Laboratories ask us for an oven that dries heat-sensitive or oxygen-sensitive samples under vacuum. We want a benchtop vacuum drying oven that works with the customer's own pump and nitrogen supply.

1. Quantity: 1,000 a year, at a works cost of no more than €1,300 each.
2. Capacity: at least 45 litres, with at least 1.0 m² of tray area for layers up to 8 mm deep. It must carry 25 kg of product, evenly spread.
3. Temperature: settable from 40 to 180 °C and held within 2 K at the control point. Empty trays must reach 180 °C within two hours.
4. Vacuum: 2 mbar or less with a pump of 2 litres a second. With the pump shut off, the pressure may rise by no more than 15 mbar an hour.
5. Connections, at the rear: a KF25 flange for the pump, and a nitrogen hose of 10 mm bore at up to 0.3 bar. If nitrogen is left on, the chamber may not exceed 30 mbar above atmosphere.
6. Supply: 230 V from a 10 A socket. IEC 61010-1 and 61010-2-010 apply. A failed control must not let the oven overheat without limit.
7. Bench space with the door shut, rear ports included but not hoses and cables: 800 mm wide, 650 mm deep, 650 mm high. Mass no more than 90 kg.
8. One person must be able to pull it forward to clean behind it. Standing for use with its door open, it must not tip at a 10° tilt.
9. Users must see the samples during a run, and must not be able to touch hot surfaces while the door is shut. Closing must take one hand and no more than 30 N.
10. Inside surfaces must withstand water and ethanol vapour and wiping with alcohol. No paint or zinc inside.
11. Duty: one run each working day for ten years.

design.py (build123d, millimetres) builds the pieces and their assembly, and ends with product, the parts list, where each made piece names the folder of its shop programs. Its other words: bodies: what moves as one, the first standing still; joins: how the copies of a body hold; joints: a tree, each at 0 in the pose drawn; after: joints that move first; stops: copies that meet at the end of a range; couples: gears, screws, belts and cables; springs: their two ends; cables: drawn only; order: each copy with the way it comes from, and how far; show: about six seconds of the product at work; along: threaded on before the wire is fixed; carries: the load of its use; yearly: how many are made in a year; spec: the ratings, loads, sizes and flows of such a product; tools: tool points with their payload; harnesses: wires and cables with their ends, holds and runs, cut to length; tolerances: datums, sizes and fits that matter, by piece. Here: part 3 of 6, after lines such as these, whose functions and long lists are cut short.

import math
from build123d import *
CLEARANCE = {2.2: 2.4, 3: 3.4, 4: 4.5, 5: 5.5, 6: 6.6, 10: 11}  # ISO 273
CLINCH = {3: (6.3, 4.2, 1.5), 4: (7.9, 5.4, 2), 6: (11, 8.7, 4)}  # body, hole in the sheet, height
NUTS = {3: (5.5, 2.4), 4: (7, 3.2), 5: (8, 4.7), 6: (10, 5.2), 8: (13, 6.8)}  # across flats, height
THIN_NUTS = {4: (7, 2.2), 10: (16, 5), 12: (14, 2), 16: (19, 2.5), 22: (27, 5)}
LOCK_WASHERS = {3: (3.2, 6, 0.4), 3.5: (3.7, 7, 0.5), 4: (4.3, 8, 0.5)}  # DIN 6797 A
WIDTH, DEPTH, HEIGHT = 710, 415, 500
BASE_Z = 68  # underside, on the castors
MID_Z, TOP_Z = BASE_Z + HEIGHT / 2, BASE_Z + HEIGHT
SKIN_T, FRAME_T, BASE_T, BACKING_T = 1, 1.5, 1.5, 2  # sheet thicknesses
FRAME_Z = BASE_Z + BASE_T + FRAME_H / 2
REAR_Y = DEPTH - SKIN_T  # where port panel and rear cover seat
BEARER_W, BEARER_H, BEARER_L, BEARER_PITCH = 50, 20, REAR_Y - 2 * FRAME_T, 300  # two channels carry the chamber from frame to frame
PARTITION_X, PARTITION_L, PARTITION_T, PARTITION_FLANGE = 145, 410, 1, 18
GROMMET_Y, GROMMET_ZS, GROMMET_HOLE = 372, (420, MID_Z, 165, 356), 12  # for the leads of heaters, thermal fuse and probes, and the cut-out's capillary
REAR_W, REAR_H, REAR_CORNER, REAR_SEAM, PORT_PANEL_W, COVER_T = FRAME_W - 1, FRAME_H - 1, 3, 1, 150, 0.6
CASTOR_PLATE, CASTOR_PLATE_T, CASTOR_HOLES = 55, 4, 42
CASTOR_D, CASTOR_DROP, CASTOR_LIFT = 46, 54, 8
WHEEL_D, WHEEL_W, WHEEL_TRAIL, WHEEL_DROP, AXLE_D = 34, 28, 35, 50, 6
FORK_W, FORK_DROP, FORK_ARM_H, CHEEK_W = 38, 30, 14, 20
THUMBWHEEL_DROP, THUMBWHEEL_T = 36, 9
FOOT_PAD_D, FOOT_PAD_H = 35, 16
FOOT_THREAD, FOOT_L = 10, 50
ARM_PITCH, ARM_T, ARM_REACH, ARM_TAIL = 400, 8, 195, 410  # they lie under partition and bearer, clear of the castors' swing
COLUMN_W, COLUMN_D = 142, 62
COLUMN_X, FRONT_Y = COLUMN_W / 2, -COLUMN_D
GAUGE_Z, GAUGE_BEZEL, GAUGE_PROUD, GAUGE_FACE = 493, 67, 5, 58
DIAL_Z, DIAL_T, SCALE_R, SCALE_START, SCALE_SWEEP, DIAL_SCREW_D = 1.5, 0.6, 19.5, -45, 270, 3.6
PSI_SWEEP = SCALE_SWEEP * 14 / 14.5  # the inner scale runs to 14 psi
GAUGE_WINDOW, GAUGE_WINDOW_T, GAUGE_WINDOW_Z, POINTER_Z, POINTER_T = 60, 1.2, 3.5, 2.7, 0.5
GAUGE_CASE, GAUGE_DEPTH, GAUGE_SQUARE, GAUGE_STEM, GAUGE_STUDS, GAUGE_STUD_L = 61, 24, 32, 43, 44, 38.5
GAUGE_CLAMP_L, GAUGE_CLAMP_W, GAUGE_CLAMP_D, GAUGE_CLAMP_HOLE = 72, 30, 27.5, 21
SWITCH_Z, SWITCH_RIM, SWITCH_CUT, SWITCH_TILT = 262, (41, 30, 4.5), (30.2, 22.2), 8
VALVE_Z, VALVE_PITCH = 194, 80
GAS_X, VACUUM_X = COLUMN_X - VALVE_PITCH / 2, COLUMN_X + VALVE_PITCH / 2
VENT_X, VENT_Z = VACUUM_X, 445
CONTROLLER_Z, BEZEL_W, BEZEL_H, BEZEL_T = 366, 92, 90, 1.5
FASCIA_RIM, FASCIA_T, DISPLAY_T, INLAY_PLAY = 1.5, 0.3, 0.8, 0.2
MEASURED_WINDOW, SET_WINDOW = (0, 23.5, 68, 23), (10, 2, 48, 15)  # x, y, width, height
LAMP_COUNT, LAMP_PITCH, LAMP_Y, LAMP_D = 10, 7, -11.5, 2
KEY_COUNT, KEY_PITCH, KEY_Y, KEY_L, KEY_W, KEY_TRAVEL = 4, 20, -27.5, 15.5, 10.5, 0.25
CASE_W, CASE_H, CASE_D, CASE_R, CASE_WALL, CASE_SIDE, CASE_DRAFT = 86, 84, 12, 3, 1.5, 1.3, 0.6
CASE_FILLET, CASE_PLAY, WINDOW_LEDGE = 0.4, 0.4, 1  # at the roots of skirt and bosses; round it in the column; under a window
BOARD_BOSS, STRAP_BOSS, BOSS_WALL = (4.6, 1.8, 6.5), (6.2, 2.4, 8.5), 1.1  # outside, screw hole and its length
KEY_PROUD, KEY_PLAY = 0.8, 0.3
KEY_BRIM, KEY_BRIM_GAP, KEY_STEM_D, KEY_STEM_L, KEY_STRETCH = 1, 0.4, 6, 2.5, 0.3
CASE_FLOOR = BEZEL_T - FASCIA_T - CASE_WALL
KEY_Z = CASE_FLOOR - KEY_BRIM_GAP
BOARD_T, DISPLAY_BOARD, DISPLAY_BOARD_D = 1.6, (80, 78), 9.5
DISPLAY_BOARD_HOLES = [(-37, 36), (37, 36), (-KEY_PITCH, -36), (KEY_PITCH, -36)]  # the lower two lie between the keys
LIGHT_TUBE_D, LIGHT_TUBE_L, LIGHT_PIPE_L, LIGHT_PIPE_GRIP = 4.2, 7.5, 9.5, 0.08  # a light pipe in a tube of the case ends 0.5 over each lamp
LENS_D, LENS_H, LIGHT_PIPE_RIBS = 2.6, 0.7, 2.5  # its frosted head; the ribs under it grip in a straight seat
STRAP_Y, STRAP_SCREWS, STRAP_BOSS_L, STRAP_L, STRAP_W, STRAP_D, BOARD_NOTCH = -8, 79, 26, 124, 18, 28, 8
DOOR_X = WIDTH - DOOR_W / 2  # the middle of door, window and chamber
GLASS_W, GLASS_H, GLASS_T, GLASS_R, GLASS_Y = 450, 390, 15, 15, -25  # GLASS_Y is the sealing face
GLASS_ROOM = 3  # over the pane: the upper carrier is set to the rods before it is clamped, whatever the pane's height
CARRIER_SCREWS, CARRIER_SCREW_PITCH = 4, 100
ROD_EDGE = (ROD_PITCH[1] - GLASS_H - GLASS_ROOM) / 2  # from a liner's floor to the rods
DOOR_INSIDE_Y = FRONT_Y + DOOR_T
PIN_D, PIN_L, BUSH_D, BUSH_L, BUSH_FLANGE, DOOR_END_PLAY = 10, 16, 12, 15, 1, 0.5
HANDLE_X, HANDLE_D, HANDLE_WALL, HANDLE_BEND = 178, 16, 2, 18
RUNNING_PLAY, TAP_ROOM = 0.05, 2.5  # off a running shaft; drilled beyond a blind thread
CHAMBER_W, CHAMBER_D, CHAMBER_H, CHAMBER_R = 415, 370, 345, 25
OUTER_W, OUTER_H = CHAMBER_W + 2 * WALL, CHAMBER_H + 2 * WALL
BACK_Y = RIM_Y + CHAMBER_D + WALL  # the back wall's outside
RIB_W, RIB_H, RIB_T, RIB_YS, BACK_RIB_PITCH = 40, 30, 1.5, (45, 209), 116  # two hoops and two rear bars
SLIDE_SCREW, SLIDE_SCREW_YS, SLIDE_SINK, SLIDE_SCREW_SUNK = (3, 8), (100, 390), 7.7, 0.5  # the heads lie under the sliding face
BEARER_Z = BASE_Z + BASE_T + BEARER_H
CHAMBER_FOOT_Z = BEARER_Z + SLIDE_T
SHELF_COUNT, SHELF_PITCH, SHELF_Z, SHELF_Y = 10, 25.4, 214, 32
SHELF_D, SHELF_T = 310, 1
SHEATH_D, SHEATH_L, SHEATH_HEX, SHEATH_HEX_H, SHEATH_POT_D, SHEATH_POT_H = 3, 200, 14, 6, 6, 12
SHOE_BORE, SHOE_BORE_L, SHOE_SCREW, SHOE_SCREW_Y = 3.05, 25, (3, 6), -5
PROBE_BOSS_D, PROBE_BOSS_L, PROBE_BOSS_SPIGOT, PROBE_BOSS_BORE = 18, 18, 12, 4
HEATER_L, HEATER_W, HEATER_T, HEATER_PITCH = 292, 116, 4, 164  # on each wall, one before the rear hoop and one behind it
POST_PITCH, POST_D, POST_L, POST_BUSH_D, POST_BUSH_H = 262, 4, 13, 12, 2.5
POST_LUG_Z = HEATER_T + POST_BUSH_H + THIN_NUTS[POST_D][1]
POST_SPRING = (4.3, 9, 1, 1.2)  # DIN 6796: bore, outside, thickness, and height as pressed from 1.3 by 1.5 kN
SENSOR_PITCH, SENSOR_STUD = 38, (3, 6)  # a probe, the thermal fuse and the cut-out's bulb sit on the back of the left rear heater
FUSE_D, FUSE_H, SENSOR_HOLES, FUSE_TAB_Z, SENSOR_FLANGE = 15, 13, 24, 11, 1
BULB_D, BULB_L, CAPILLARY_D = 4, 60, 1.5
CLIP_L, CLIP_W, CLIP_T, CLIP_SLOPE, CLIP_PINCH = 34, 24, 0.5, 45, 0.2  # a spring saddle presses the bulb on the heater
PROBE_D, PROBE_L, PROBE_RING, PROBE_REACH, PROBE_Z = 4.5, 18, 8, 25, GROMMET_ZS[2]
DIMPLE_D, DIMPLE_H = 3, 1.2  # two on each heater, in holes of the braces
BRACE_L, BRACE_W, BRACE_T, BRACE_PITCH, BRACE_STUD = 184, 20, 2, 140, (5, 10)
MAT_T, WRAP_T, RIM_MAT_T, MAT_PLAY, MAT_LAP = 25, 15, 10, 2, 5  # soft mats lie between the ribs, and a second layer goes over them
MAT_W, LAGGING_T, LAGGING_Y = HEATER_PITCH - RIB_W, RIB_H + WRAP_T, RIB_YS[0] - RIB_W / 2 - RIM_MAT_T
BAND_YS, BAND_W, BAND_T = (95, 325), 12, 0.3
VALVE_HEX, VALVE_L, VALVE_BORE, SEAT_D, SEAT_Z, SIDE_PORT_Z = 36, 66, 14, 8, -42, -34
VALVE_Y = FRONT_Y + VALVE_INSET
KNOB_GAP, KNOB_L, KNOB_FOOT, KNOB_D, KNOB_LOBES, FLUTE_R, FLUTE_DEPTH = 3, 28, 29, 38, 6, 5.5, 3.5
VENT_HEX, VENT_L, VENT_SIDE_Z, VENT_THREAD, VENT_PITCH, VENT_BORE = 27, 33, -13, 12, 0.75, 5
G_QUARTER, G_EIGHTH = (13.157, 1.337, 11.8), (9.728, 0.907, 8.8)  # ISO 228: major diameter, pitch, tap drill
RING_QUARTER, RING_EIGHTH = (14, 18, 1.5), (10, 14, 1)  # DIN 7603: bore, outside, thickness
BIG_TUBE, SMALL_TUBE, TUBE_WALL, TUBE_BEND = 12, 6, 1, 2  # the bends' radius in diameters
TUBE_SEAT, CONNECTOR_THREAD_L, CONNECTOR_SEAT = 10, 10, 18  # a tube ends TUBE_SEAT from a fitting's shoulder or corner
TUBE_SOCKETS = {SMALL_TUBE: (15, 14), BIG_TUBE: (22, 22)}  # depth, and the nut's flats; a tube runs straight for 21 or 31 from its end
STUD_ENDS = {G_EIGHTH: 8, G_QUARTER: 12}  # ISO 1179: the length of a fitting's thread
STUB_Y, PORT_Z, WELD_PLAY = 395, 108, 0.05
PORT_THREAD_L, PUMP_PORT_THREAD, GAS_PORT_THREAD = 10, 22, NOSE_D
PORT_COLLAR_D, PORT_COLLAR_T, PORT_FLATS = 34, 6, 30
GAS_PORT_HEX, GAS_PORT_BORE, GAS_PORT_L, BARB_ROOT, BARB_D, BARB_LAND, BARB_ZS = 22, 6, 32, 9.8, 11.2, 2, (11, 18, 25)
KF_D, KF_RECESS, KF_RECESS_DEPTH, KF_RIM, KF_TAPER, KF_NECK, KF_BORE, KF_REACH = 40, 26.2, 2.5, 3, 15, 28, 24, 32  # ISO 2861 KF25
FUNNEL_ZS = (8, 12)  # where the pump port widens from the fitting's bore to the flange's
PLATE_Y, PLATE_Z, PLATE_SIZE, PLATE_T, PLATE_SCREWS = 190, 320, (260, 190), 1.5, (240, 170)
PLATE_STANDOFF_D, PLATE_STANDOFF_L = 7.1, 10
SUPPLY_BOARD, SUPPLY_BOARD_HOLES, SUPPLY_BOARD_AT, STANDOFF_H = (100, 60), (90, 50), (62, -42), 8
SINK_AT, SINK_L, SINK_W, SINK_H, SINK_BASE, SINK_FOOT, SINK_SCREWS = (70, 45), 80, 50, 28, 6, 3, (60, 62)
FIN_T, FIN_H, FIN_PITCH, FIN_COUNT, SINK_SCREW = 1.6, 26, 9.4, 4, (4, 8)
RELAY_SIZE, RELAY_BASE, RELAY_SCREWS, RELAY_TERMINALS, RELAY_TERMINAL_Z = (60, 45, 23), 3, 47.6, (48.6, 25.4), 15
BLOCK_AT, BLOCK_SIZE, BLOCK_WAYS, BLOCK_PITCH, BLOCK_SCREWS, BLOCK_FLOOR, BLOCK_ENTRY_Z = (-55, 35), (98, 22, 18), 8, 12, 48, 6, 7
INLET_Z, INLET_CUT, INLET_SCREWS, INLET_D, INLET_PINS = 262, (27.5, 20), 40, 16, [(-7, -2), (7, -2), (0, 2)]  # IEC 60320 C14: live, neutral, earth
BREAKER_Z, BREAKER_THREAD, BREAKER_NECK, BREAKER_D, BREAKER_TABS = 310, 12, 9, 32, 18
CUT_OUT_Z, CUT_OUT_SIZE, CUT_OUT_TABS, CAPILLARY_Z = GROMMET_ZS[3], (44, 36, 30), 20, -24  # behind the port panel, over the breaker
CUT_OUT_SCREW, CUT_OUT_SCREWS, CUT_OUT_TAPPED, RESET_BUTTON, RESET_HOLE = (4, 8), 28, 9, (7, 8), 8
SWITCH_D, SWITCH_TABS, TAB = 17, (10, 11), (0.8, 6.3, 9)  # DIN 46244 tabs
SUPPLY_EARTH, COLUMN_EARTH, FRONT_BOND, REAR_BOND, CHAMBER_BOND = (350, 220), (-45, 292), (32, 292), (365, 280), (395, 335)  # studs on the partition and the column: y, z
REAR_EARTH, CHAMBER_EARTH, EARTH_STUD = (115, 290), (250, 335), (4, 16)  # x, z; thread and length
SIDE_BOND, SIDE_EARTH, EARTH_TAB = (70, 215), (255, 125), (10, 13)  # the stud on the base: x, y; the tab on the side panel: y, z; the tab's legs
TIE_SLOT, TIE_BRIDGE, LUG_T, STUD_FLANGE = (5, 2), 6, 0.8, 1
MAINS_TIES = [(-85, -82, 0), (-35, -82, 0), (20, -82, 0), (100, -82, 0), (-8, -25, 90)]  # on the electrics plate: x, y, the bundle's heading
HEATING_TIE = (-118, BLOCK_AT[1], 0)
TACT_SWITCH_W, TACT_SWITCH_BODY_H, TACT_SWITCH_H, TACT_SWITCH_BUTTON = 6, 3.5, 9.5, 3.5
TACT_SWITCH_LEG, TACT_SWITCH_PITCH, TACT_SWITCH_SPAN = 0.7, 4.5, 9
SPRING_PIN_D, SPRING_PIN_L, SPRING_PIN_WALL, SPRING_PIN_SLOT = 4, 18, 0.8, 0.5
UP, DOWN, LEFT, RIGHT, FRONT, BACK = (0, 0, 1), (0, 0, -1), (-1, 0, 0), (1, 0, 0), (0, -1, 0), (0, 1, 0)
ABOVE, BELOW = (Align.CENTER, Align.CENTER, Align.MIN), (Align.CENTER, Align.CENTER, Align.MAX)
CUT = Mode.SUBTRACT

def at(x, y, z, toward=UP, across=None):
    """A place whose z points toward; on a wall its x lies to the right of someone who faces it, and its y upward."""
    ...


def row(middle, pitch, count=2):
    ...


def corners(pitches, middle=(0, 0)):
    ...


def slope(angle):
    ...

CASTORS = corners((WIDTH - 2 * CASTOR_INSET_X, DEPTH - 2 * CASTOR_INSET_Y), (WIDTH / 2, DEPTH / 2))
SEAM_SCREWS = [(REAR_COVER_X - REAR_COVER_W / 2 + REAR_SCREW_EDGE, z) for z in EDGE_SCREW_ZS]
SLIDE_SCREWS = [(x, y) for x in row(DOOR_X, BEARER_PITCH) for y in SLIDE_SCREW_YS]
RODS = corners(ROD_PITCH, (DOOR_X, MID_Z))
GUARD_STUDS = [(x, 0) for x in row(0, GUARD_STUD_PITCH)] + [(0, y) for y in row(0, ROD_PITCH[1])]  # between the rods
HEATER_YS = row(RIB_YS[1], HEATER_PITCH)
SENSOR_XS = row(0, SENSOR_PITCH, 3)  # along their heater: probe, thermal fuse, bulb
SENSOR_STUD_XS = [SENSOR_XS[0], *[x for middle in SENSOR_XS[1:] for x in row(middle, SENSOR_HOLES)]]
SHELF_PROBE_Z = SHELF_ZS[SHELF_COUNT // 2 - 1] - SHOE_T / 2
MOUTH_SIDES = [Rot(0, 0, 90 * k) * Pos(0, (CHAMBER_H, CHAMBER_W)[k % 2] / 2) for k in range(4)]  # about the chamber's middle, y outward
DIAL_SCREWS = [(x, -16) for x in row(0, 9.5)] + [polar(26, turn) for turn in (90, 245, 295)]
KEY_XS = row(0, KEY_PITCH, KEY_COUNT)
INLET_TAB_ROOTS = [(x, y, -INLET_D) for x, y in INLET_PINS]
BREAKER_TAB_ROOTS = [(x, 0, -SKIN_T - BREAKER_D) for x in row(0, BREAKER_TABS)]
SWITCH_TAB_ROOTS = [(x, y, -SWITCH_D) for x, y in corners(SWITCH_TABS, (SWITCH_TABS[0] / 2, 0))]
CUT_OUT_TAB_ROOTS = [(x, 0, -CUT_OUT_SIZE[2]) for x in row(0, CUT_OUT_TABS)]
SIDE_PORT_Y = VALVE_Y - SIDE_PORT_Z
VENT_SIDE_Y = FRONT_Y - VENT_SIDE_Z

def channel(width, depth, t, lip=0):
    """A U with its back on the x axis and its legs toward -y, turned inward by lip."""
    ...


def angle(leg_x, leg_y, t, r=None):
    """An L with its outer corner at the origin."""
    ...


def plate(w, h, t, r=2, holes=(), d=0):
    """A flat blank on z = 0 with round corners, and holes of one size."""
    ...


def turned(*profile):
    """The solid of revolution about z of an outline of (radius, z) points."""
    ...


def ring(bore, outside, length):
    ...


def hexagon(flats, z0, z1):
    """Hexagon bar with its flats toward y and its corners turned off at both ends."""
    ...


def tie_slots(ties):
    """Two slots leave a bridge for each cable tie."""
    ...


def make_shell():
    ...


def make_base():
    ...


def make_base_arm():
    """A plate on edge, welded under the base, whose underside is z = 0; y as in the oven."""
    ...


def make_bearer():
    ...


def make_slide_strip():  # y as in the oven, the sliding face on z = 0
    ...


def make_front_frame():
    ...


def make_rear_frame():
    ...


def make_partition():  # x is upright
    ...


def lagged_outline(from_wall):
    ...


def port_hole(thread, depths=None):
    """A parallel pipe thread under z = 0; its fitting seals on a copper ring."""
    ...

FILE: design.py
def make_pump_port():
    """A KF25 flange on a bulkhead thread; the port panel's outside is z = 0."""
    rim, neck, collar, thread, core = KF_D / 2, KF_NECK / 2, PORT_COLLAR_D / 2, PUMP_PORT_THREAD / 2, G_QUARTER[2] / 2
    back, floor = KF_REACH - KF_RIM, KF_REACH - KF_RECESS_DEPTH
    with BuildPart() as port:
        add(turned(
            (core, -PORT_THREAD_L), (thread - 1, -PORT_THREAD_L), (thread, 1 - PORT_THREAD_L), (thread, 0), (collar, 0), (collar, PORT_COLLAR_T), (neck, PORT_COLLAR_T),
            (neck, back - (rim - neck) * slope(KF_TAPER)), (rim, back), (rim, KF_REACH), (KF_RECESS / 2, KF_REACH), (KF_RECESS / 2, floor),
            (KF_BORE / 2, floor), (KF_BORE / 2, FUNNEL_ZS[1]), (core, FUNNEL_ZS[0]),
        ))
        with Locations(at(0, 0, -PORT_THREAD_L, DOWN)):
            add(port_hole(G_QUARTER), mode=CUT)
        with GridLocations(PORT_FLATS + 4, 0, 2, 1):
            Box(4, KF_D, PORT_COLLAR_T, align=ABOVE, mode=CUT)  # spanner flats
    return port.part


def make_gas_port():
    """A barb for hose of 10 mm bore."""
    thread, root, crest = GAS_PORT_THREAD / 2, BARB_ROOT / 2, BARB_D / 2
    barbs = [point for z in BARB_ZS for point in ((root, z - BARB_LAND), (root, z), (crest, z), (crest, z + 0.5))]
    with BuildPart() as port:
        add(turned((0, -PORT_THREAD_L), (thread - 0.7, -PORT_THREAD_L), (thread, 0.7 - PORT_THREAD_L), (thread, 0), (root, 0), *barbs[1:], (root - 0.3, GAS_PORT_L), (0, GAS_PORT_L)))
        add(hexagon(GAS_PORT_HEX, 0, PORT_COLLAR_T))
        Hole(GAS_PORT_BORE / 2)
        with Locations(at(0, 0, -PORT_THREAD_L, DOWN)):
            add(port_hole(G_EIGHTH), mode=CUT)
    return port.part


def make_gauge_clamp():
    with BuildPart() as clamp:
        extrude(Plane.YZ * channel(GAUGE_CLAMP_L, GAUGE_CLAMP_D - SKIN_T, FRAME_T), GAUGE_CLAMP_W / 2, both=True)
        Hole(GAUGE_CLAMP_HOLE / 2, FRAME_T)
        with GridLocations(0, GAUGE_STUDS, 1, 2):
            Hole(CLEARANCE[4] / 2, FRAME_T)
    return clamp.part


# Controller and electrics


def face_openings(window_play, lamp_d):
    with BuildSketch() as openings:
        for x, y, w, h in (MEASURED_WINDOW, SET_WINDOW):
            with Locations((x, y)):
                RectangleRounded(w + window_play, h + window_play, 0.5)
        with Locations((0, LAMP_Y)), GridLocations(LAMP_PITCH, 0, LAMP_COUNT, 1):
            Circle(lamp_d / 2)
        with Locations([(x, KEY_Y) for x in KEY_XS]):
            SlotOverall(KEY_L + 2 * KEY_PLAY, KEY_W + 2 * KEY_PLAY)
    return openings.sketch


def drafted(d, height, sign=1):
    """A round on z = 0 that widens upward by the case's draft, or narrows."""
    return turned((0, 0), (d / 2, 0), (d / 2 + sign * height * slope(CASE_DRAFT), height), (0, height))


def boss_holes(outside, hole, grip):
    """The screw's hole from the tip of a boss at z = 0; beyond it the boss is cored out from under the fascia"""
    return [drafted(hole, grip, -1), Pos(0, 0, grip + BOSS_WALL) * drafted(outside - 2 * BOSS_WALL, STRAP_BOSS_L)]


def make_controller_case():
    """The column's face is z = 0."""
    behind_seat = BEZEL_T - FASCIA_T - LIGHT_PIPE_RIBS - CASE_FLOOR + LIGHT_TUBE_L
    with BuildPart() as case:
        add(plate(BEZEL_W, BEZEL_H, BEZEL_T, 0.8))
        with BuildSketch():
            RectangleRounded(CASE_W, CASE_H, CASE_R)
        extrude(amount=-CASE_D, taper=CASE_DRAFT)
        fillet(case.edges(Select.LAST).group_by(Axis.Z)[-1], CASE_FILLET)
        with BuildSketch(Plane.XY.offset(-CASE_D)):
            RectangleRounded(CASE_W - 2 * CASE_SIDE, CASE_H - 2 * CASE_SIDE, CASE_R - CASE_SIDE)
        extrude(amount=CASE_D + CASE_FLOOR, taper=CASE_DRAFT, mode=CUT)
        fillet(case.edges(Select.LAST).group_by(Axis.Z)[-1], CASE_FILLET)
        with Locations([(x, y, -DISPLAY_BOARD_D) for x, y in DISPLAY_BOARD_HOLES]):
            add(drafted(BOARD_BOSS[0], DISPLAY_BOARD_D + CASE_FLOOR))
            fillet(case.edges(Select.LAST).filter_by(GeomType.CIRCLE).group_by(Axis.Z)[-1], CASE_FILLET)
            add(boss_holes(*BOARD_BOSS), mode=CUT)
        with Locations([(x, STRAP_Y, -STRAP_BOSS_L) for x in row(0, STRAP_SCREWS)]):
            add(drafted(STRAP_BOSS[0], STRAP_BOSS_L + CASE_FLOOR))
            add(boss_holes(*STRAP_BOSS), mode=CUT)
        with Locations((0, LAMP_Y, CASE_FLOOR - LIGHT_TUBE_L)), GridLocations(LAMP_PITCH, 0, LAMP_COUNT, 1):
            add(drafted(LIGHT_TUBE_D, LIGHT_TUBE_L))
            fillet(case.edges(Select.LAST).filter_by(GeomType.CIRCLE).group_by(Axis.Z)[-1], CASE_FILLET)
            Cylinder(LAMP_D / 2, LIGHT_TUBE_L, align=ABOVE, mode=CUT)
            Cone(LAMP_D / 2 + behind_seat * slope(CASE_DRAFT), LAMP_D / 2, behind_seat, align=ABOVE, mode=CUT)
        with Locations((0, 0, BEZEL_T - FASCIA_T)):  # the inlays' seats have a little play, so that their edges lie flat
            add(plate(BEZEL_W - 2 * FASCIA_RIM + INLAY_PLAY, BEZEL_H - 2 * FASCIA_RIM + INLAY_PLAY, FASCIA_T, 0.5), mode=CUT)
        for x, y, w, h in (MEASURED_WINDOW, SET_WINDOW):
            with Locations((x, y, BEZEL_T - DISPLAY_T)):
                add(plate(w + INLAY_PLAY, h + INLAY_PLAY, DISPLAY_T, 0.5), mode=CUT)
        extrude(Plane.XY.offset(CASE_FLOOR) * face_openings(-2 * WINDOW_LEDGE, LAMP_D), CASE_WALL, mode=CUT)
    return case.part


def make_controller_fascia():
    with BuildPart() as fascia:
        add(plate(BEZEL_W - 2 * FASCIA_RIM, BEZEL_H - 2 * FASCIA_RIM, FASCIA_T, 0.5))
        extrude(face_openings(INLAY_PLAY, LENS_D + 2 * INLAY_PLAY), FASCIA_T, mode=CUT)
    return fascia.part


def make_measured_value_window():
    return plate(*MEASURED_WINDOW[2:], DISPLAY_T, 0.5)


def make_set_value_window():
    return plate(*SET_WINDOW[2:], DISPLAY_T, 0.5)


def make_controller_key():
    """The top of its brim is z = 0, and stands clear of the case; its stem is stretched over the switch's button."""
    with BuildPart() as key:
        with BuildSketch():
            SlotOverall(KEY_L, KEY_W)
        extrude(amount=BEZEL_T - KEY_Z + KEY_PROUD, taper=1)
        fillet(key.edges().group_by(Axis.Z)[-1], 0.6)
        with BuildSketch():
            SlotOverall(KEY_L + 2 * KEY_BRIM, KEY_W + 2 * KEY_BRIM)
        extrude(amount=-KEY_BRIM)
        Cylinder(KEY_STEM_D / 2, KEY_STEM_L, align=BELOW)
        with Locations(at(0, 0, -KEY_STEM_L, DOWN)):
            Hole((TACT_SWITCH_BUTTON - KEY_STRETCH) / 2, KEY_STEM_L + TACT_SWITCH_H - DISPLAY_BOARD_D - KEY_Z)
    return key.part


def make_display_board():
    with BuildPart() as board:
        add(plate(*DISPLAY_BOARD, BOARD_T, 1, DISPLAY_BOARD_HOLES, CLEARANCE[2.2]))
        with BuildSketch(), Locations([(x, STRAP_Y) for x in row(0, STRAP_SCREWS + BOARD_NOTCH)]):
            SlotCenterToCenter(BOARD_NOTCH, BOARD_NOTCH)  # round the case's long bosses
        extrude(amount=BOARD_T, mode=CUT)
    return board.part


def make_controller_strap():
    """Its legs stand on the column; the screws spring its back down by 0.5, onto the case's bosses."""
    with BuildPart() as strap:
        extrude(Plane.XZ * channel(STRAP_L, STRAP_D - SKIN_T, FRAME_T), STRAP_W / 2, both=True)
        with GridLocations(STRAP_SCREWS, 0, 2, 1):
            Hole(CLEARANCE[3] / 2, FRAME_T)
    return strap.part


def block_screws():
    return [(BLOCK_AT[0], y) for y in row(BLOCK_AT[1], BLOCK_SCREWS)]


def sink_screws():
    return corners(SINK_SCREWS[::-1], SINK_AT)


def make_electrics_plate():
    with BuildPart() as chassis:
        add(plate(*PLATE_SIZE, PLATE_T, 4, corners(PLATE_SCREWS), CLEARANCE[4]))
        with BuildSketch():
            with Locations(*corners(SUPPLY_BOARD_HOLES, SUPPLY_BOARD_AT), *block_screws()):
                Circle(CLINCH[3][1] / 2)
            with Locations(*sink_screws()):
                Circle(CLINCH[4][1] / 2)
            add(tie_slots([*MAINS_TIES, HEATING_TIE]))
        extrude(amount=PLATE_T, mode=CUT)
    return chassis.part


def make_supply_board():
    return plate(*SUPPLY_BOARD, BOARD_T, 2, corners(SUPPLY_BOARD_HOLES), 3.2)


def make_heat_sink():
    """An extrusion along x that stands on its two outer fins; the relay lies on its back."""
    with BuildPart() as sink:
        with BuildSketch(Plane.YZ) as profile:
            with Locations((0, SINK_H - SINK_BASE / 2)):
                Rectangle(SINK_W, SINK_BASE)
            with Locations([(y, SINK_H / 2) for y in row(0, SINK_W - SINK_FOOT)]):
                Rectangle(SINK_FOOT, SINK_H)
            with Locations([(y, SINK_H - FIN_H / 2) for y in row(0, FIN_PITCH, FIN_COUNT)]):
                Rectangle(FIN_T, FIN_H)
            with Locations([(y, SINK_FOOT / 2) for y in row(0, SINK_SCREWS[1])]):
                Rectangle(SINK_SCREWS[1] - SINK_W, SINK_FOOT)
            fillet(profile.vertices(), 0.5)
        extrude(amount=SINK_L / 2, both=True)
        with Locations([(x, y, SINK_FOOT) for x, y in corners(SINK_SCREWS)]):
            Hole(CLEARANCE[SINK_SCREW[0]] / 2, SINK_FOOT)
        with Locations([(x, 0, SINK_H) for x in row(0, RELAY_SCREWS)]):
            Hole(SINK_SCREW[0] / 2, SINK_BASE)
    return sink.part


# Bought units


def make_castor_plate():
    with BuildPart() as top:
        with Locations((0, 0, -CASTOR_PLATE_T)):
            add(plate(CASTOR_PLATE, CASTOR_PLATE, CASTOR_PLATE_T, 6, corners((CASTOR_HOLES, CASTOR_HOLES)), CLEARANCE[6]))
            Cylinder(CASTOR_D / 2 - 4, 4, align=BELOW)  # the ball race
    return top.part


def make_castor_body():
    with BuildPart() as body:
        with Locations((0, 0, -CASTOR_DROP)):
            Cylinder(CASTOR_D / 2, CASTOR_DROP - CASTOR_PLATE_T - 1, align=ABOVE)
        with BuildSketch(Plane.YZ):  # an arm, and from it the fork's two cheeks
            with Locations((WHEEL_TRAIL / 2, -FORK_DROP)):
                Rectangle(WHEEL_TRAIL, FORK_ARM_H)
            with Locations((WHEEL_TRAIL, FORK_ARM_H / 2 - FORK_DROP)):
                SlotOverall(WHEEL_DROP - FORK_DROP + (FORK_ARM_H + CHEEK_W) / 2, CHEEK_W, rotation=-90, align=(Align.MIN, Align.CENTER))
        extrude(amount=FORK_W / 2, both=True)
        with Locations((0, WHEEL_TRAIL, WHEEL_D / 2 + 1 - WHEEL_DROP)):
            Box(WHEEL_W + 0.6, WHEEL_D + 1, BASE_Z, align=BELOW, mode=CUT)
        with Locations(at(0, WHEEL_TRAIL, -WHEEL_DROP, LEFT)):
            Cylinder(AXLE_D / 2, WHEEL_W + 2)
        with Locations((0, 0, -THUMBWHEEL_DROP)):
            Cylinder(CASTOR_D / 2 - 3, THUMBWHEEL_T + 0.2, mode=CUT)
            with Locations((0, -CASTOR_D / 2)):
                Box(CASTOR_D + 2, CASTOR_D + 4, THUMBWHEEL_T + 0.2, mode=CUT)  # the thumb's window
        Cylinder(CASTOR_D / 2 - 3.95, CASTOR_PLATE_T + 4, align=BELOW, mode=CUT)
        Cylinder(FOOT_THREAD / 2 + RUNNING_PLAY, CASTOR_DROP, align=BELOW, mode=CUT)
        with Locations((0, 0, FOOT_PAD_H + CASTOR_LIFT - BASE_Z)):
            Cylinder(FOOT_PAD_D / 2 + 0.5, FOOT_PAD_H, align=BELOW, mode=CUT)
    return body.part


def make_castor_wheel():
    with BuildPart() as wheel:
        Cylinder(WHEEL_D / 2, WHEEL_W)
        fillet(wheel.edges().filter_by(GeomType.CIRCLE), 2)
        Hole(AXLE_D / 2 + RUNNING_PLAY)
    return wheel.part


def make_castor_thumbwheel():
    with BuildPart() as wheel:
        Cylinder(CASTOR_D / 2 - 4, THUMBWHEEL_T)
        with PolarLocations(CASTOR_D / 2 - 3, 12):
            Hole(3)
        Hole(FOOT_THREAD / 2)
    return wheel.part


def make_castor_pad():
    r, spindle = FOOT_PAD_D / 2, FOOT_THREAD / 2
    return turned((0, 0), (r - 3, 0), (r, 7), (r, FOOT_PAD_H), (spindle, FOOT_PAD_H), (spindle, FOOT_L), (0, FOOT_L))


def make_gauge_case():
    """Bourdon gauge with a back entry; the column's face is z = 0."""
    with BuildPart() as gauge:
        Cylinder(GAUGE_BEZEL / 2, GAUGE_PROUD, align=ABOVE)
        fillet(gauge.edges().sort_by(Axis.Z)[-1], GAUGE_PROUD / 2)
        with Locations((0, 0, DIAL_Z)):
            Cylinder(GAUGE_FACE / 2, GAUGE_PROUD, align=ABOVE, mode=CUT)
        with Locations((0, 0, GAUGE_WINDOW_Z)):
            Cylinder(GAUGE_WINDOW / 2, GAUGE_WINDOW_T, align=ABOVE, mode=CUT)
        Cylinder(GAUGE_CASE / 2, GAUGE_DEPTH, align=BELOW)
        Box(14, 14, GAUGE_SQUARE, align=BELOW)
        Cylinder(G_QUARTER[0] / 2, GAUGE_STEM, align=BELOW)
        with GridLocations(0, GAUGE_STUDS, 1, 2):
            Cylinder(2, GAUGE_STUD_L, align=BELOW)
        with Locations((0, 0, -GAUGE_STEM)):
            Cylinder(1.5, 25, align=ABOVE, mode=CUT)
        Cylinder(0.75, POINTER_Z + POINTER_T, align=ABOVE)  # the pointer's arbor
        with Locations(*DIAL_SCREWS):
            Cylinder(DIAL_SCREW_D / 2, DIAL_Z + 1.5 * DIAL_T, align=ABOVE)
    return gauge.part


def make_gauge_dial():
    with BuildPart() as dial:
        Cylinder(GAUGE_FACE / 2 - 0.1, DIAL_T, align=ABOVE)
        with BuildSketch(Plane.XY.offset(DIAL_T)):
            SlotArc(Edge.make_circle(SCALE_R, start_angle=SCALE_START, end_angle=SCALE_START + SCALE_SWEEP), 0.3)
            for side, sweep_angle, ticks in ((1, SCALE_SWEEP, (51, 6)), (-1, PSI_SWEEP, (29, 8))):
                for count, length, width in zip(ticks, (2, 4), (0.35, 0.8)):
                    with PolarLocations(SCALE_R + side * length / 2, count, SCALE_START, sweep_angle, endpoint=True):
                        Rectangle(length, width)
        extrude(amount=-DIAL_T / 2, mode=CUT)
        Hole(1.5)
        with Locations(*DIAL_SCREWS):
            Hole(DIAL_SCREW_D / 2)
    return dial.part


def make_gauge_pointer():
    with BuildPart() as pointer:
        with BuildSketch():
            Polygon((-11, -3.5), (-3, -0.7), (23, -0.25), (23, 0.25), (-3, 0.7), (-11, 3.5), align=None)
            Circle(3)
            Circle(0.78, mode=CUT)
        extrude(amount=POINTER_T)
    return pointer.part


def make_gauge_window():
    with BuildPart() as window:
        Cylinder(GAUGE_WINDOW / 2, GAUGE_WINDOW_T, align=ABOVE)
    return window.part

def make_switch_housing():
    (length, width, rim), (cut_l, cut_w) = SWITCH_RIM, SWITCH_CUT
    with BuildPart() as housing:
        add(plate(length, width, rim, 2))
        chamfer(housing.edges().group_by(Axis.Z)[-1], 0.8)
        Box(cut_l - 0.3, cut_w - 0.3, SWITCH_D, align=BELOW)
        with BuildSketch(Plane.XZ):  # snap wedges
            Polygon((cut_l / 2 - 0.2, -11), (cut_l / 2 + 0.6, -3), (cut_l / 2 + 0.3, -SKIN_T), (cut_l / 2 - 0.2, -SKIN_T), align=None)
            mirror(about=Plane.YZ)
        extrude(amount=5, both=True)
        with Locations((0, 0, rim)):
            Box(cut_l - 2.3, cut_w - 1.7, 9, align=BELOW, mode=CUT)
        with Locations(at(0, 0, rim - 1, FRONT)):
            Cylinder(0.65, cut_w - 0.8, mode=CUT)
        with Locations(SWITCH_TAB_ROOTS):
            Box(*TAB, align=BELOW)
    return housing.part


def make_switch_rocker():
    r = SWITCH_CUT[0] / 2 - 1.3
    with BuildPart() as rocker:
        with BuildSketch(Plane.XZ):
            Circle(r)
            Polygon((0, 1.8), (-r, 1.5 + r * slope(SWITCH_TILT)), (-r, -3), (r, -3), (r, 1.5 + r * slope(SWITCH_TILT)), align=None, mode=Mode.INTERSECT)
        extrude(amount=SWITCH_CUT[1] / 2 - 1, both=True)
        Cylinder(0.6, SWITCH_CUT[1] - 0.9, rotation=(90, 0, 0))
    return rocker.part


def make_tact_switch_body():
    side, cover, strip = TACT_SWITCH_W / 2, 0.4, 0.3
    with BuildPart() as body:
        Box(TACT_SWITCH_W, TACT_SWITCH_W, TACT_SWITCH_BODY_H - cover, align=ABOVE)
        with Locations((0, 0, TACT_SWITCH_BODY_H)):
            Box(TACT_SWITCH_W - strip, TACT_SWITCH_W - strip, cover, align=BELOW)  # the steel cover
            with GridLocations(TACT_SWITCH_PITCH, TACT_SWITCH_PITCH, 2, 2):
                Cylinder(0.4, 0.2, align=ABOVE)  # the pegs that rivet it on
            Hole(TACT_SWITCH_BUTTON / 2 + 0.1, 1.3)
        with BuildSketch(*[Plane.XZ.offset(y) for y in row(0, TACT_SWITCH_PITCH)]):  # the legs
            Polygon(
                (side, 1), (side + 0.4, 1), (side + 0.4, 0), (TACT_SWITCH_SPAN / 2, 0), (TACT_SWITCH_SPAN / 2, strip),
                (side + 0.4 + strip, strip), (side + 0.4 + strip, 1 + strip), (side, 1 + strip),
                align=None,
            )
            mirror(about=Plane.YZ)
        extrude(amount=TACT_SWITCH_LEG / 2, both=True)
    return body.part


def make_tact_switch_button():
    with BuildPart() as button:
        with Locations((0, 0, TACT_SWITCH_H)):
            Cylinder(TACT_SWITCH_BUTTON / 2, TACT_SWITCH_H - TACT_SWITCH_BODY_H + 0.8, align=BELOW)
        chamfer(button.edges().sort_by(Axis.Z)[-1], 0.15)
    return button.part


def make_solid_state_relay():
    length, width, height = RELAY_SIZE
    with BuildPart() as relay:
        add(plate(length, width, height, 2, [(x, 0) for x in row(0, RELAY_SCREWS)], 4.5))
        with BuildSketch(Plane.XY.offset(RELAY_BASE)), GridLocations(RELAY_SCREWS + 10, 0, 2, 1):
            SlotCenterToCenter(10, 10)
        extrude(amount=height, mode=CUT)
        with Locations([(x, y, RELAY_TERMINAL_Z) for x, y in corners(RELAY_TERMINALS)]):
            Box(12, 11, height, align=ABOVE, mode=CUT)
            with Locations((0, 0, LUG_T)):
                add(make_pan_screw(4, 6))  # the terminals
    return relay.part


def make_terminal_block():
    length, width, height = BLOCK_SIZE
    with BuildPart() as block:
        add(plate(length, width, height, 2))
        with Locations([(x, 0, height) for x in row(0, BLOCK_SCREWS)]):
            CounterBoreHole(1.7, 3.2, height - BLOCK_FLOOR)
        for x in row(0, BLOCK_PITCH, BLOCK_WAYS):
            with Locations(at(x, -width / 2, BLOCK_ENTRY_Z, FRONT), at(x, width / 2, BLOCK_ENTRY_Z, BACK), at(x, -5, height), at(x, 5, height)):
                Hole(2.2, 4)  # wire entries and clamp screws
    return block.part


def make_mains_inlet():
    with BuildPart() as inlet:
        with BuildSketch():
            RectangleRounded(31, 24, 2)
            SlotCenterToCenter(INLET_SCREWS, 10)
        extrude(amount=3)
        with BuildSketch():
            RectangleRounded(INLET_CUT[0] - 0.4, INLET_CUT[1] - 0.4, 2.3)
        extrude(amount=-INLET_D)
        with BuildSketch(Plane.XY.offset(3)):
            Polygon((-12.3, -8.3), (12.3, -8.3), (12.3, 3.3), (7.3, 8.3), (-7.3, 8.3), (-12.3, 3.3), align=None)
        extrude(amount=-16.5, mode=CUT)
        with Locations(INLET_TAB_ROOTS):
            Box(2, 4, 17.5, align=ABOVE)
            Box(*TAB, align=BELOW)
        with Locations([(x, 0, 3) for x in row(0, INLET_SCREWS)]):
            CounterSinkHole(1.7, 3.36, counter_sink_angle=90)
    return inlet.part


def make_circuit_breaker():
    with BuildPart() as breaker:
        with Locations((0, 0, -SKIN_T)):
            Box(29, 15, BREAKER_D, align=BELOW)
            Cylinder(BREAKER_THREAD / 2, BREAKER_NECK, align=ABOVE)
            Cylinder(3.5, 14, align=ABOVE)  # the reset button
        with Locations(BREAKER_TAB_ROOTS):
            Box(*TAB, align=BELOW)
    return breaker.part


def make_heater():
    """Ribbon wound on mica, in a stainless sheath; it lies on the chamber's wall at z = 0."""
    with BuildPart() as heater:
        add(plate(HEATER_L, HEATER_W, HEATER_T))
        with Locations([(x, 0, HEATER_T) for x in row(0, BRACE_PITCH)]):
            Cone(DIMPLE_D / 2 + DIMPLE_H, DIMPLE_D / 2, DIMPLE_H, align=ABOVE)
        with Locations([(x, 0, HEATER_T) for x in row(0, POST_PITCH)]):
            Cylinder(POST_BUSH_D / 2, POST_BUSH_H, align=ABOVE)  # ceramic
            add(hexagon(THIN_NUTS[POST_D][0], POST_BUSH_H, POST_LUG_Z - HEATER_T))
            Cylinder(POST_D / 2, POST_L, align=ABOVE)
    return heater.part


def make_studded_heater():
    with BuildPart() as heater:
        add(make_heater())
        with Locations([(x, 0, HEATER_T) for x in SENSOR_STUD_XS]):
            Cylinder(SENSOR_STUD[0] / 2, SENSOR_STUD[1], align=ABOVE)
    return heater.part


def make_terminal_spring_washer():
    bore, outside, t, high = POST_SPRING
    return turned((bore / 2, high - t), (outside / 2, 0), (outside / 2, t), (bore / 2, high))


def make_thermal_fuse():
    with BuildPart() as disc:
        with BuildSketch():
            SlotCenterToCenter(SENSOR_HOLES, 9)
            Circle(9.5)
            with GridLocations(SENSOR_HOLES, 0, 2, 1):
                Circle(CLEARANCE[SENSOR_STUD[0]] / 2, mode=CUT)
        extrude(amount=SENSOR_FLANGE)
        Cylinder(FUSE_D / 2, FUSE_H, align=ABOVE)
        with Locations((0, 0, FUSE_TAB_Z)):
            Box(TAB[1], FUSE_D + 2 * TAB[2], TAB[0])
    return disc.part


def make_overheat_cut_out():
    """The switch of a capillary limiter; the port panel's inside is z = 0, and the reset button stands out through it."""
    length, width, depth = CUT_OUT_SIZE
    with BuildPart() as limiter:
        with Locations((0, 0, -depth)):
            add(plate(length, width, depth, 3))
        with GridLocations(CUT_OUT_SCREWS, 0, 2, 1):
            Hole(CUT_OUT_SCREW[0] / 2, CUT_OUT_TAPPED)
        Cylinder(RESET_BUTTON[0] / 2, RESET_BUTTON[1], align=ABOVE)
        with Locations(CUT_OUT_TAB_ROOTS):
            Box(*TAB, align=BELOW)
    return limiter.part


def make_cut_out_sensor():
    r, end = BULB_D / 2, BULB_L / 2
    return turned((0, -end), (r / 2, -end), (r, BULB_D - end), (r, end - r), (CAPILLARY_D / 2, end), (0, end))


def make_shelf_probe():
    """The sheath is welded into its fitting, whose shoulder is z = 0."""
    with BuildPart() as probe:
        Cylinder(SHEATH_D / 2, SHEATH_L, align=BELOW)
        chamfer(probe.edges().sort_by(Axis.Z)[0], 0.5)
        Cylinder(G_EIGHTH[0] / 2, STUD_ENDS[G_EIGHTH], align=BELOW)
        add(hexagon(SHEATH_HEX, 0, SHEATH_HEX_H))
        Cylinder(SHEATH_POT_D / 2, SHEATH_POT_H, align=ABOVE)
    return probe.part


def make_light_pipe():  # its crush ribs are drawn as a plain round
    with BuildPart() as pipe:
        Cylinder(LENS_D / 2, LENS_H, align=ABOVE)
        fillet(pipe.edges().sort_by(Axis.Z)[-1], LENS_H - FASCIA_T)
        Cylinder((LAMP_D + LIGHT_PIPE_GRIP) / 2, LIGHT_PIPE_RIBS, align=BELOW)
        Cylinder((LAMP_D - LIGHT_PIPE_GRIP) / 2, LIGHT_PIPE_L, align=BELOW)
    return pipe.part


def make_temperature_probe():
    with BuildPart() as probe:
        with BuildSketch():
            Circle(PROBE_RING / 2)
            Rectangle(PROBE_D, PROBE_REACH, align=(Align.CENTER, Align.MIN))
            Circle(CLEARANCE[SENSOR_STUD[0]] / 2, mode=CUT)
        extrude(amount=SENSOR_FLANGE)
        with Locations(at(0, PROBE_REACH, (PROBE_D + SENSOR_FLANGE) / 2, BACK)):
            Cylinder(PROBE_D / 2, PROBE_L, align=BELOW)
    return probe.part


def tube_socket(d, seat):
    """The nut end of a compression fitting along z; the tube bottoms at seat."""
    depth, flats = TUBE_SOCKETS[d]
    with BuildPart() as socket:
        Cylinder(d / 2 + 2, seat + depth, align=ABOVE)
        add(hexagon(flats, seat + 3, seat + depth))
        with Locations((0, 0, seat)):
            Cylinder(d / 2, depth, align=ABOVE, mode=CUT)
    return socket.part


def make_male_fitting(d, thread, flats):
    with BuildPart() as fitting:
        add(tube_socket(d, TUBE_SEAT))
        add(hexagon(flats, 0, 6))
        Cylinder(thread[0] / 2, STUD_ENDS[thread], align=BELOW)
        Hole(min(d - 2 * TUBE_WALL, SEAT_D) / 2)
    return fitting.part


def make_gauge_fitting():
    with BuildPart() as fitting:
        add(tube_socket(SMALL_TUBE, CONNECTOR_SEAT))
        add(hexagon(19, 0, 14))
        Cylinder(G_QUARTER[0] / 2, CONNECTOR_THREAD_L, align=ABOVE, mode=CUT)
        Hole(SMALL_TUBE / 2 - TUBE_WALL)
    return fitting.part


def make_elbow_fitting(d):
    """Its sockets open toward +z and +x."""
    with BuildPart() as elbow:
        Box(d + 5, d + 5, d + 5)
        with Locations(at(0, 0, 0), at(0, 0, 0, RIGHT)):
            add(tube_socket(d, TUBE_SEAT))
        Box(d - 1, d - 1, d - 1, mode=CUT)
        with Locations(at(0, 0, 0), at(0, 0, 0, RIGHT)):
            Cylinder(d / 2 - TUBE_WALL, TUBE_SEAT, align=ABOVE, mode=CUT)
    return elbow.part


def make_insulation_band():
    with BuildPart() as band:
        with BuildSketch():
            add(lagged_outline(LAGGING_T + BAND_T))
            add(lagged_outline(LAGGING_T), mode=CUT)
        extrude(amount=BAND_W / 2, both=True)
    return band.part


def make_grommet():
    r = GROMMET_HOLE / 2
    return turned((4, 1.5), (4, -PARTITION_T - 1.5), (r + 2, -PARTITION_T - 1.5), (r + 2, -PARTITION_T), (r, -PARTITION_T), (r, 0), (r + 2, 0), (r + 2, 1.5))


def make_earth_tab():
    with BuildPart() as tab:
        extrude(angle(*EARTH_TAB[::-1], TAB[0]), TAB[1] / 2, both=True)
    return tab.part


def make_hinge_bush():
    return turned((PIN_D / 2, BUSH_FLANGE), (PIN_D / 2, BUSH_FLANGE - BUSH_L), (BUSH_D / 2, BUSH_FLANGE - BUSH_L), (BUSH_D / 2, 0), (9, 0), (9, BUSH_FLANGE))


def make_o_ring(bore, cord):
    with BuildPart() as seal:
        Torus((bore + cord) / 2, cord / 2)
    return seal.part


# Standard fasteners


def shank(d, length, tip=None):
    """A plain thread under z = 0, with a chamfer or the point of a tapping screw."""
    run, end = (tip, 0.1 * d) if tip else (0.1 * d, 0.4 * d)
    return turned((0, 0), (0, -length), (end, -length), (d / 2, run - length), (d / 2, 0))


def make_pan_screw(d, length, tapping=False):
    across, high = (1.9 * d, 0.83 * d) if tapping else {3: (5.6, 2.4), 4: (8, 3.1)}[d]
    with BuildPart() as screw:
        Cylinder(across / 2, high, align=ABOVE)
        fillet(screw.edges().sort_by(Axis.Z)[-1], 0.5 * high)
        with Locations(Location((0, 0, high)), Location((0, 0, high), 90)):
            Box(d, 0.2 * d, 0.6 * high, align=BELOW, mode=CUT)
        add(shank(d, length, 0.8 * d if tapping else None))
    return screw.part


def socket_screw(head, d, length, key, top):
    with BuildPart() as screw:
        add(head)
        add(shank(d, length))
        with BuildSketch(Plane.XY.offset(top)):
            RegularPolygon(key / 2, 6, major_radius=False)
        extrude(amount=-0.4 * d, mode=CUT)
    return screw.part


def make_button_screw(d, length):
    r, high, key = 0.95 * d, 0.55 * d, 2 * d / 3
    return socket_screw(turned((0, 0), (r, 0), (r, 0.15 * high), (0.85 * r, 0.55 * high), (0.5 * r, high), (0, high)), d, length, key, high)


def make_countersunk_screw(d, length):
    return socket_screw(turned((0, 0), (0, -0.62 * d), (d / 2, -0.62 * d), (1.12 * d, 0)), d, length, {3: 2, 5: 3}[d], 0)


def make_set_screw(d, length):
    return socket_screw(shank(d, length), d, length, d / 2, 0)


def make_hexagon_bolt(d, length):
    with BuildPart() as bolt:
        add(hexagon(NUTS[d][0], 0, 2 * d / 3))
        add(shank(d, length))
    return bolt.part


def make_nut(d, series=NUTS):
    flats, high = series[d]
    with BuildPart() as nut:
        add(hexagon(flats, 0, high))
        Hole(d / 2)
    return nut.part


def make_lock_nut(d):
    with BuildPart() as nut:
        add(make_nut(d))
        add(ring(d, 0.9 * NUTS[d][0], 1.15 * d))
    return nut.part


def make_lock_washer(d):
    bore, outside, t = LOCK_WASHERS[d]
    with BuildPart() as washer:
        add(ring(bore, outside, t))
        with PolarLocations(outside / 2, 8):
            Box(d / 2, d / 4, t, align=ABOVE, mode=CUT)
    return washer.part


def make_thumb_nut():
    return turned((2, 0), (4, 0), (4, 5.2), (8, 5.2), (8, 9.2), (2, 9.2))


def make_clinch_nut(d):
    body, hole, high = CLINCH[d]
    return turned((d / 2, -0.9), (hole / 2, -0.9), (hole / 2, 0), (body / 2, 0), (body / 2, high), (d / 2, high))


def make_clinch_stud(d, length):
    return turned((0, 0), (d / 2, 0), (d / 2, length - 0.6), (d / 2 - 0.6, length), (0, length))


def make_weld_stud(d, length):
    return turned((0, 0), (d / 2 + 0.75, 0), (d / 2 + 0.75, STUD_FLANGE), (d / 2, STUD_FLANGE), (d / 2, length - 0.4), (d / 2 - 0.4, length), (0, length))


def make_latch_stop_pin():
    with BuildPart() as pin:
        Cylinder(SPRING_PIN_D / 2, SPRING_PIN_L, align=BELOW)
        chamfer(pin.edges().filter_by(GeomType.CIRCLE), SPRING_PIN_WALL / 2)
        Hole(SPRING_PIN_D / 2 - SPRING_PIN_WALL)
        with Locations((0, -SPRING_PIN_D / 2)):
            Box(SPRING_PIN_SLOT, SPRING_PIN_D, SPRING_PIN_L, align=BELOW, mode=CUT)
    return pin.part


# Places

CASTOR_PLACES = [at(x, y, BASE_Z) for x, y in CASTORS]
VALVE_PLACES = [at(x, VALVE_Y, VALVE_Z, FRONT) for x in (VACUUM_X, GAS_X)]
KNOB_PLACES = [at(x, FRONT_Y - KNOB_GAP, VALVE_Z, FRONT) for x in (VACUUM_X, GAS_X)]
DOOR_PLACE, HANDLE_PLACE = at(DOOR_X, FRONT_Y, MID_Z, FRONT), at(HANDLE_X, FRONT_Y, MID_Z, FRONT)
ROD_PLACES = [at(x, DOOR_INSIDE_Y, z, BACK) for x, z in RODS]
GUARD_STUD_PLACES = [at(DOOR_X + x, DOOR_INSIDE_Y, MID_Z + z, BACK) for x, z in GUARD_STUDS]
GAUGE_PLACE, CONTROLLER_PLACE, SWITCH_PLACE = (at(COLUMN_X, FRONT_Y, z, FRONT) for z in (GAUGE_Z, CONTROLLER_Z, SWITCH_Z))
VENT_PLACE = at(VENT_X, FRONT_Y, VENT_Z, FRONT)
PLATE_PLACE = at(PARTITION_X + PARTITION_T - PLATE_STANDOFF_L, PLATE_Y, PLATE_Z, LEFT)
PLATE_SCREW_PLACES = [PLATE_PLACE * Pos(x, y) for x, y in corners(PLATE_SCREWS)]
SINK_PLACE = PLATE_PLACE * Location((*SINK_AT, PLATE_T), 90)
BLOCK_PLACE, RELAY_PLACE = PLATE_PLACE * Location((*BLOCK_AT, PLATE_T), -90), SINK_PLACE * Pos(0, 0, SINK_H)
INLET_PLACE, BREAKER_PLACE = (at(COLUMN_X, DEPTH, z, BACK) for z in (INLET_Z, BREAKER_Z))
SEAM_SCREW_PLACES = [at(x, REAR_Y + COVER_T, z, BACK) for x, z in SEAM_SCREWS]
# The chamber's roof, right wall, floor and left wall: x runs round it, y as in the oven, z outward
WALL_PLACES = [
    at(DOOR_X, 0, MID_Z + OUTER_H / 2, UP, RIGHT), at(DOOR_X + OUTER_W / 2, 0, MID_Z, RIGHT, DOWN),
    at(DOOR_X, 0, MID_Z - OUTER_H / 2, DOWN, LEFT), at(DOOR_X - OUTER_W / 2, 0, MID_Z, LEFT, UP),
]
HEATER_PLACES = [wall * Pos(0, y) for wall in WALL_PLACES for y in HEATER_YS]
POST_PLACES = [heater * Pos(x, 0) for heater in HEATER_PLACES for x in row(0, POST_PITCH)]
PROBE_PLACE, THERMAL_FUSE_PLACE, CLIP_PLACE = (HEATER_PLACES[-1] * Pos(x, 0, HEATER_T) for x in SENSOR_XS)
SENSOR_NUT_PLACES = [HEATER_PLACES[-1] * Pos(x, 0, HEATER_T + t) for x, t in zip(SENSOR_STUD_XS, 3 * [SENSOR_FLANGE] + 2 * [CLIP_T])]
BULB_PLACE, CUT_OUT_PLACE = CLIP_PLACE * at(0, 0, BULB_D / 2, BACK), at(COLUMN_X, REAR_Y, CUT_OUT_Z, BACK)
CUT_OUT_SCREW_PLACES = [CUT_OUT_PLACE * Pos(x, 0, SKIN_T) for x in row(0, CUT_OUT_SCREWS)]
SHEATH_Y = BACK_Y + PROBE_BOSS_L + RING_EIGHTH[2]
SHELF_PROBE_PLACE, SHOE_PLACE = at(DOOR_X, SHEATH_Y, SHELF_PROBE_Z, BACK), at(DOOR_X, SHEATH_Y - SHEATH_L + SHOE_BORE_L, SHELF_PROBE_Z)
RETAINER_PLACES = [at(DOOR_X, 0, MID_Z, FRONT) * side for side in MOUTH_SIDES]
MAT_PLACES = [wall * Location((0, y, RIB_H - MAT_T), turn) for wall in WALL_PLACES for y, turn in zip(HEATER_YS, (180, 0))]
BRACE_PLACES = [wall * Pos(x, RIB_YS[1]) for wall in WALL_PLACES for x in row(0, BRACE_PITCH)]
RACK_SIDES = [(DOOR_X - CHAMBER_W / 2, RIGHT), (DOOR_X + CHAMBER_W / 2, LEFT)]  # the wall's inside, and the way inward
SHELF_STOP_Y = SHELF_Y + SHELF_D
GLASS_EDGES = [at(DOOR_X, GLASS_Y, z, BACK, across) for z, across in zip(row(MID_Z, GLASS_H + GLASS_ROOM), (RIGHT, LEFT))]
CARRIER_SCREW_PLACES = [edge * Pos(x, ROD_EDGE) for edge in GLASS_EDGES for x in row(0, CARRIER_SCREW_PITCH, CARRIER_SCREWS)]
# Mouths of the tapped ports, pointing out of them
VACUUM_PORTS = [at(VACUUM_X, VALVE_Y + VALVE_L, VALVE_Z, BACK), at(VACUUM_X, SIDE_PORT_Y, VALVE_Z - VALVE_HEX / 2, DOWN), at(VACUUM_X, DEPTH - PORT_THREAD_L, PORT_Z, FRONT)]
GAS_PORTS = [at(GAS_X, VALVE_Y + VALVE_L, VALVE_Z, BACK), at(GAS_X, SIDE_PORT_Y, VALVE_Z - VALVE_HEX / 2, DOWN)]
SMALL_PORTS = [at(VENT_X, FRONT_Y + VENT_L, VENT_Z, BACK), at(VENT_X, VENT_SIDE_Y, VENT_Z + VENT_HEX / 2), at(GAS_X, DEPTH - PORT_THREAD_L, PORT_Z, FRONT)]
EARTH_PLACES = [
    at(PARTITION_X, *SUPPLY_EARTH, LEFT),
    at(COLUMN_W - SKIN_T, *COLUMN_EARTH, LEFT), at(REAR_EARTH[0], REAR_Y, REAR_EARTH[1], FRONT), at(CHAMBER_EARTH[0], BACK_Y, CHAMBER_EARTH[1], BACK),
    at(PARTITION_X, *FRONT_BOND, LEFT), at(PARTITION_X, *REAR_BOND, LEFT), at(PARTITION_X + PARTITION_T, *CHAMBER_BOND, RIGHT), at(*SIDE_BOND, BASE_Z + BASE_T),
]
EARTH_TAB_PLACE = at(SKIN_T, *SIDE_EARTH)
LUG_SEAT = STUD_FLANGE + NUTS[EARTH_STUD[0]][1]

if __name__ == "__main__":
    def copies(piece, places):
        return [place * piece for place in places]

    def raised(piece, places, height):
        return [place * Pos(0, 0, height) * piece for place in places]

    assembly = Compound(children=[
        at(WIDTH / 2, REAR_Y / 2, BASE_Z) * make_base(),  # Base-1
        *copies(make_base_arm(), [at(x, 0, BASE_Z) for x in row(WIDTH / 2, ARM_PITCH)]),  # Base arm
        at(WIDTH / 2, DEPTH / 2, TOP_Z) * make_shell(),  # Shell-1
        at(WIDTH / 2, 0, FRAME_Z, FRONT) * make_front_frame(),  # Front frame-1
        at(WIDTH / 2, REAR_Y, FRAME_Z, BACK) * make_rear_frame(),  # Rear frame-1
        *copies(make_bearer(), [at(x, REAR_Y / 2, BEARER_Z) for x in row(DOOR_X, BEARER_PITCH)]),  # Bearer
        *copies(make_slide_strip(), [at(x, 0, CHAMBER_FOOT_Z) for x in row(DOOR_X, BEARER_PITCH)]),  # Slide strip
        *copies(make_clinch_nut(SLIDE_SCREW[0]), [at(x, y, BEARER_Z - BASE_T, DOWN) for x, y in SLIDE_SCREWS]),  # Slide strip nut
        *copies(make_countersunk_screw(*SLIDE_SCREW), [at(x, y, CHAMBER_FOOT_Z - SLIDE_SCREW_SUNK) for x, y in SLIDE_SCREWS]),  # Slide strip screw
        at(PARTITION_X, REAR_Y / 2, FRAME_Z, LEFT, UP) * make_partition(),  # Partition-1
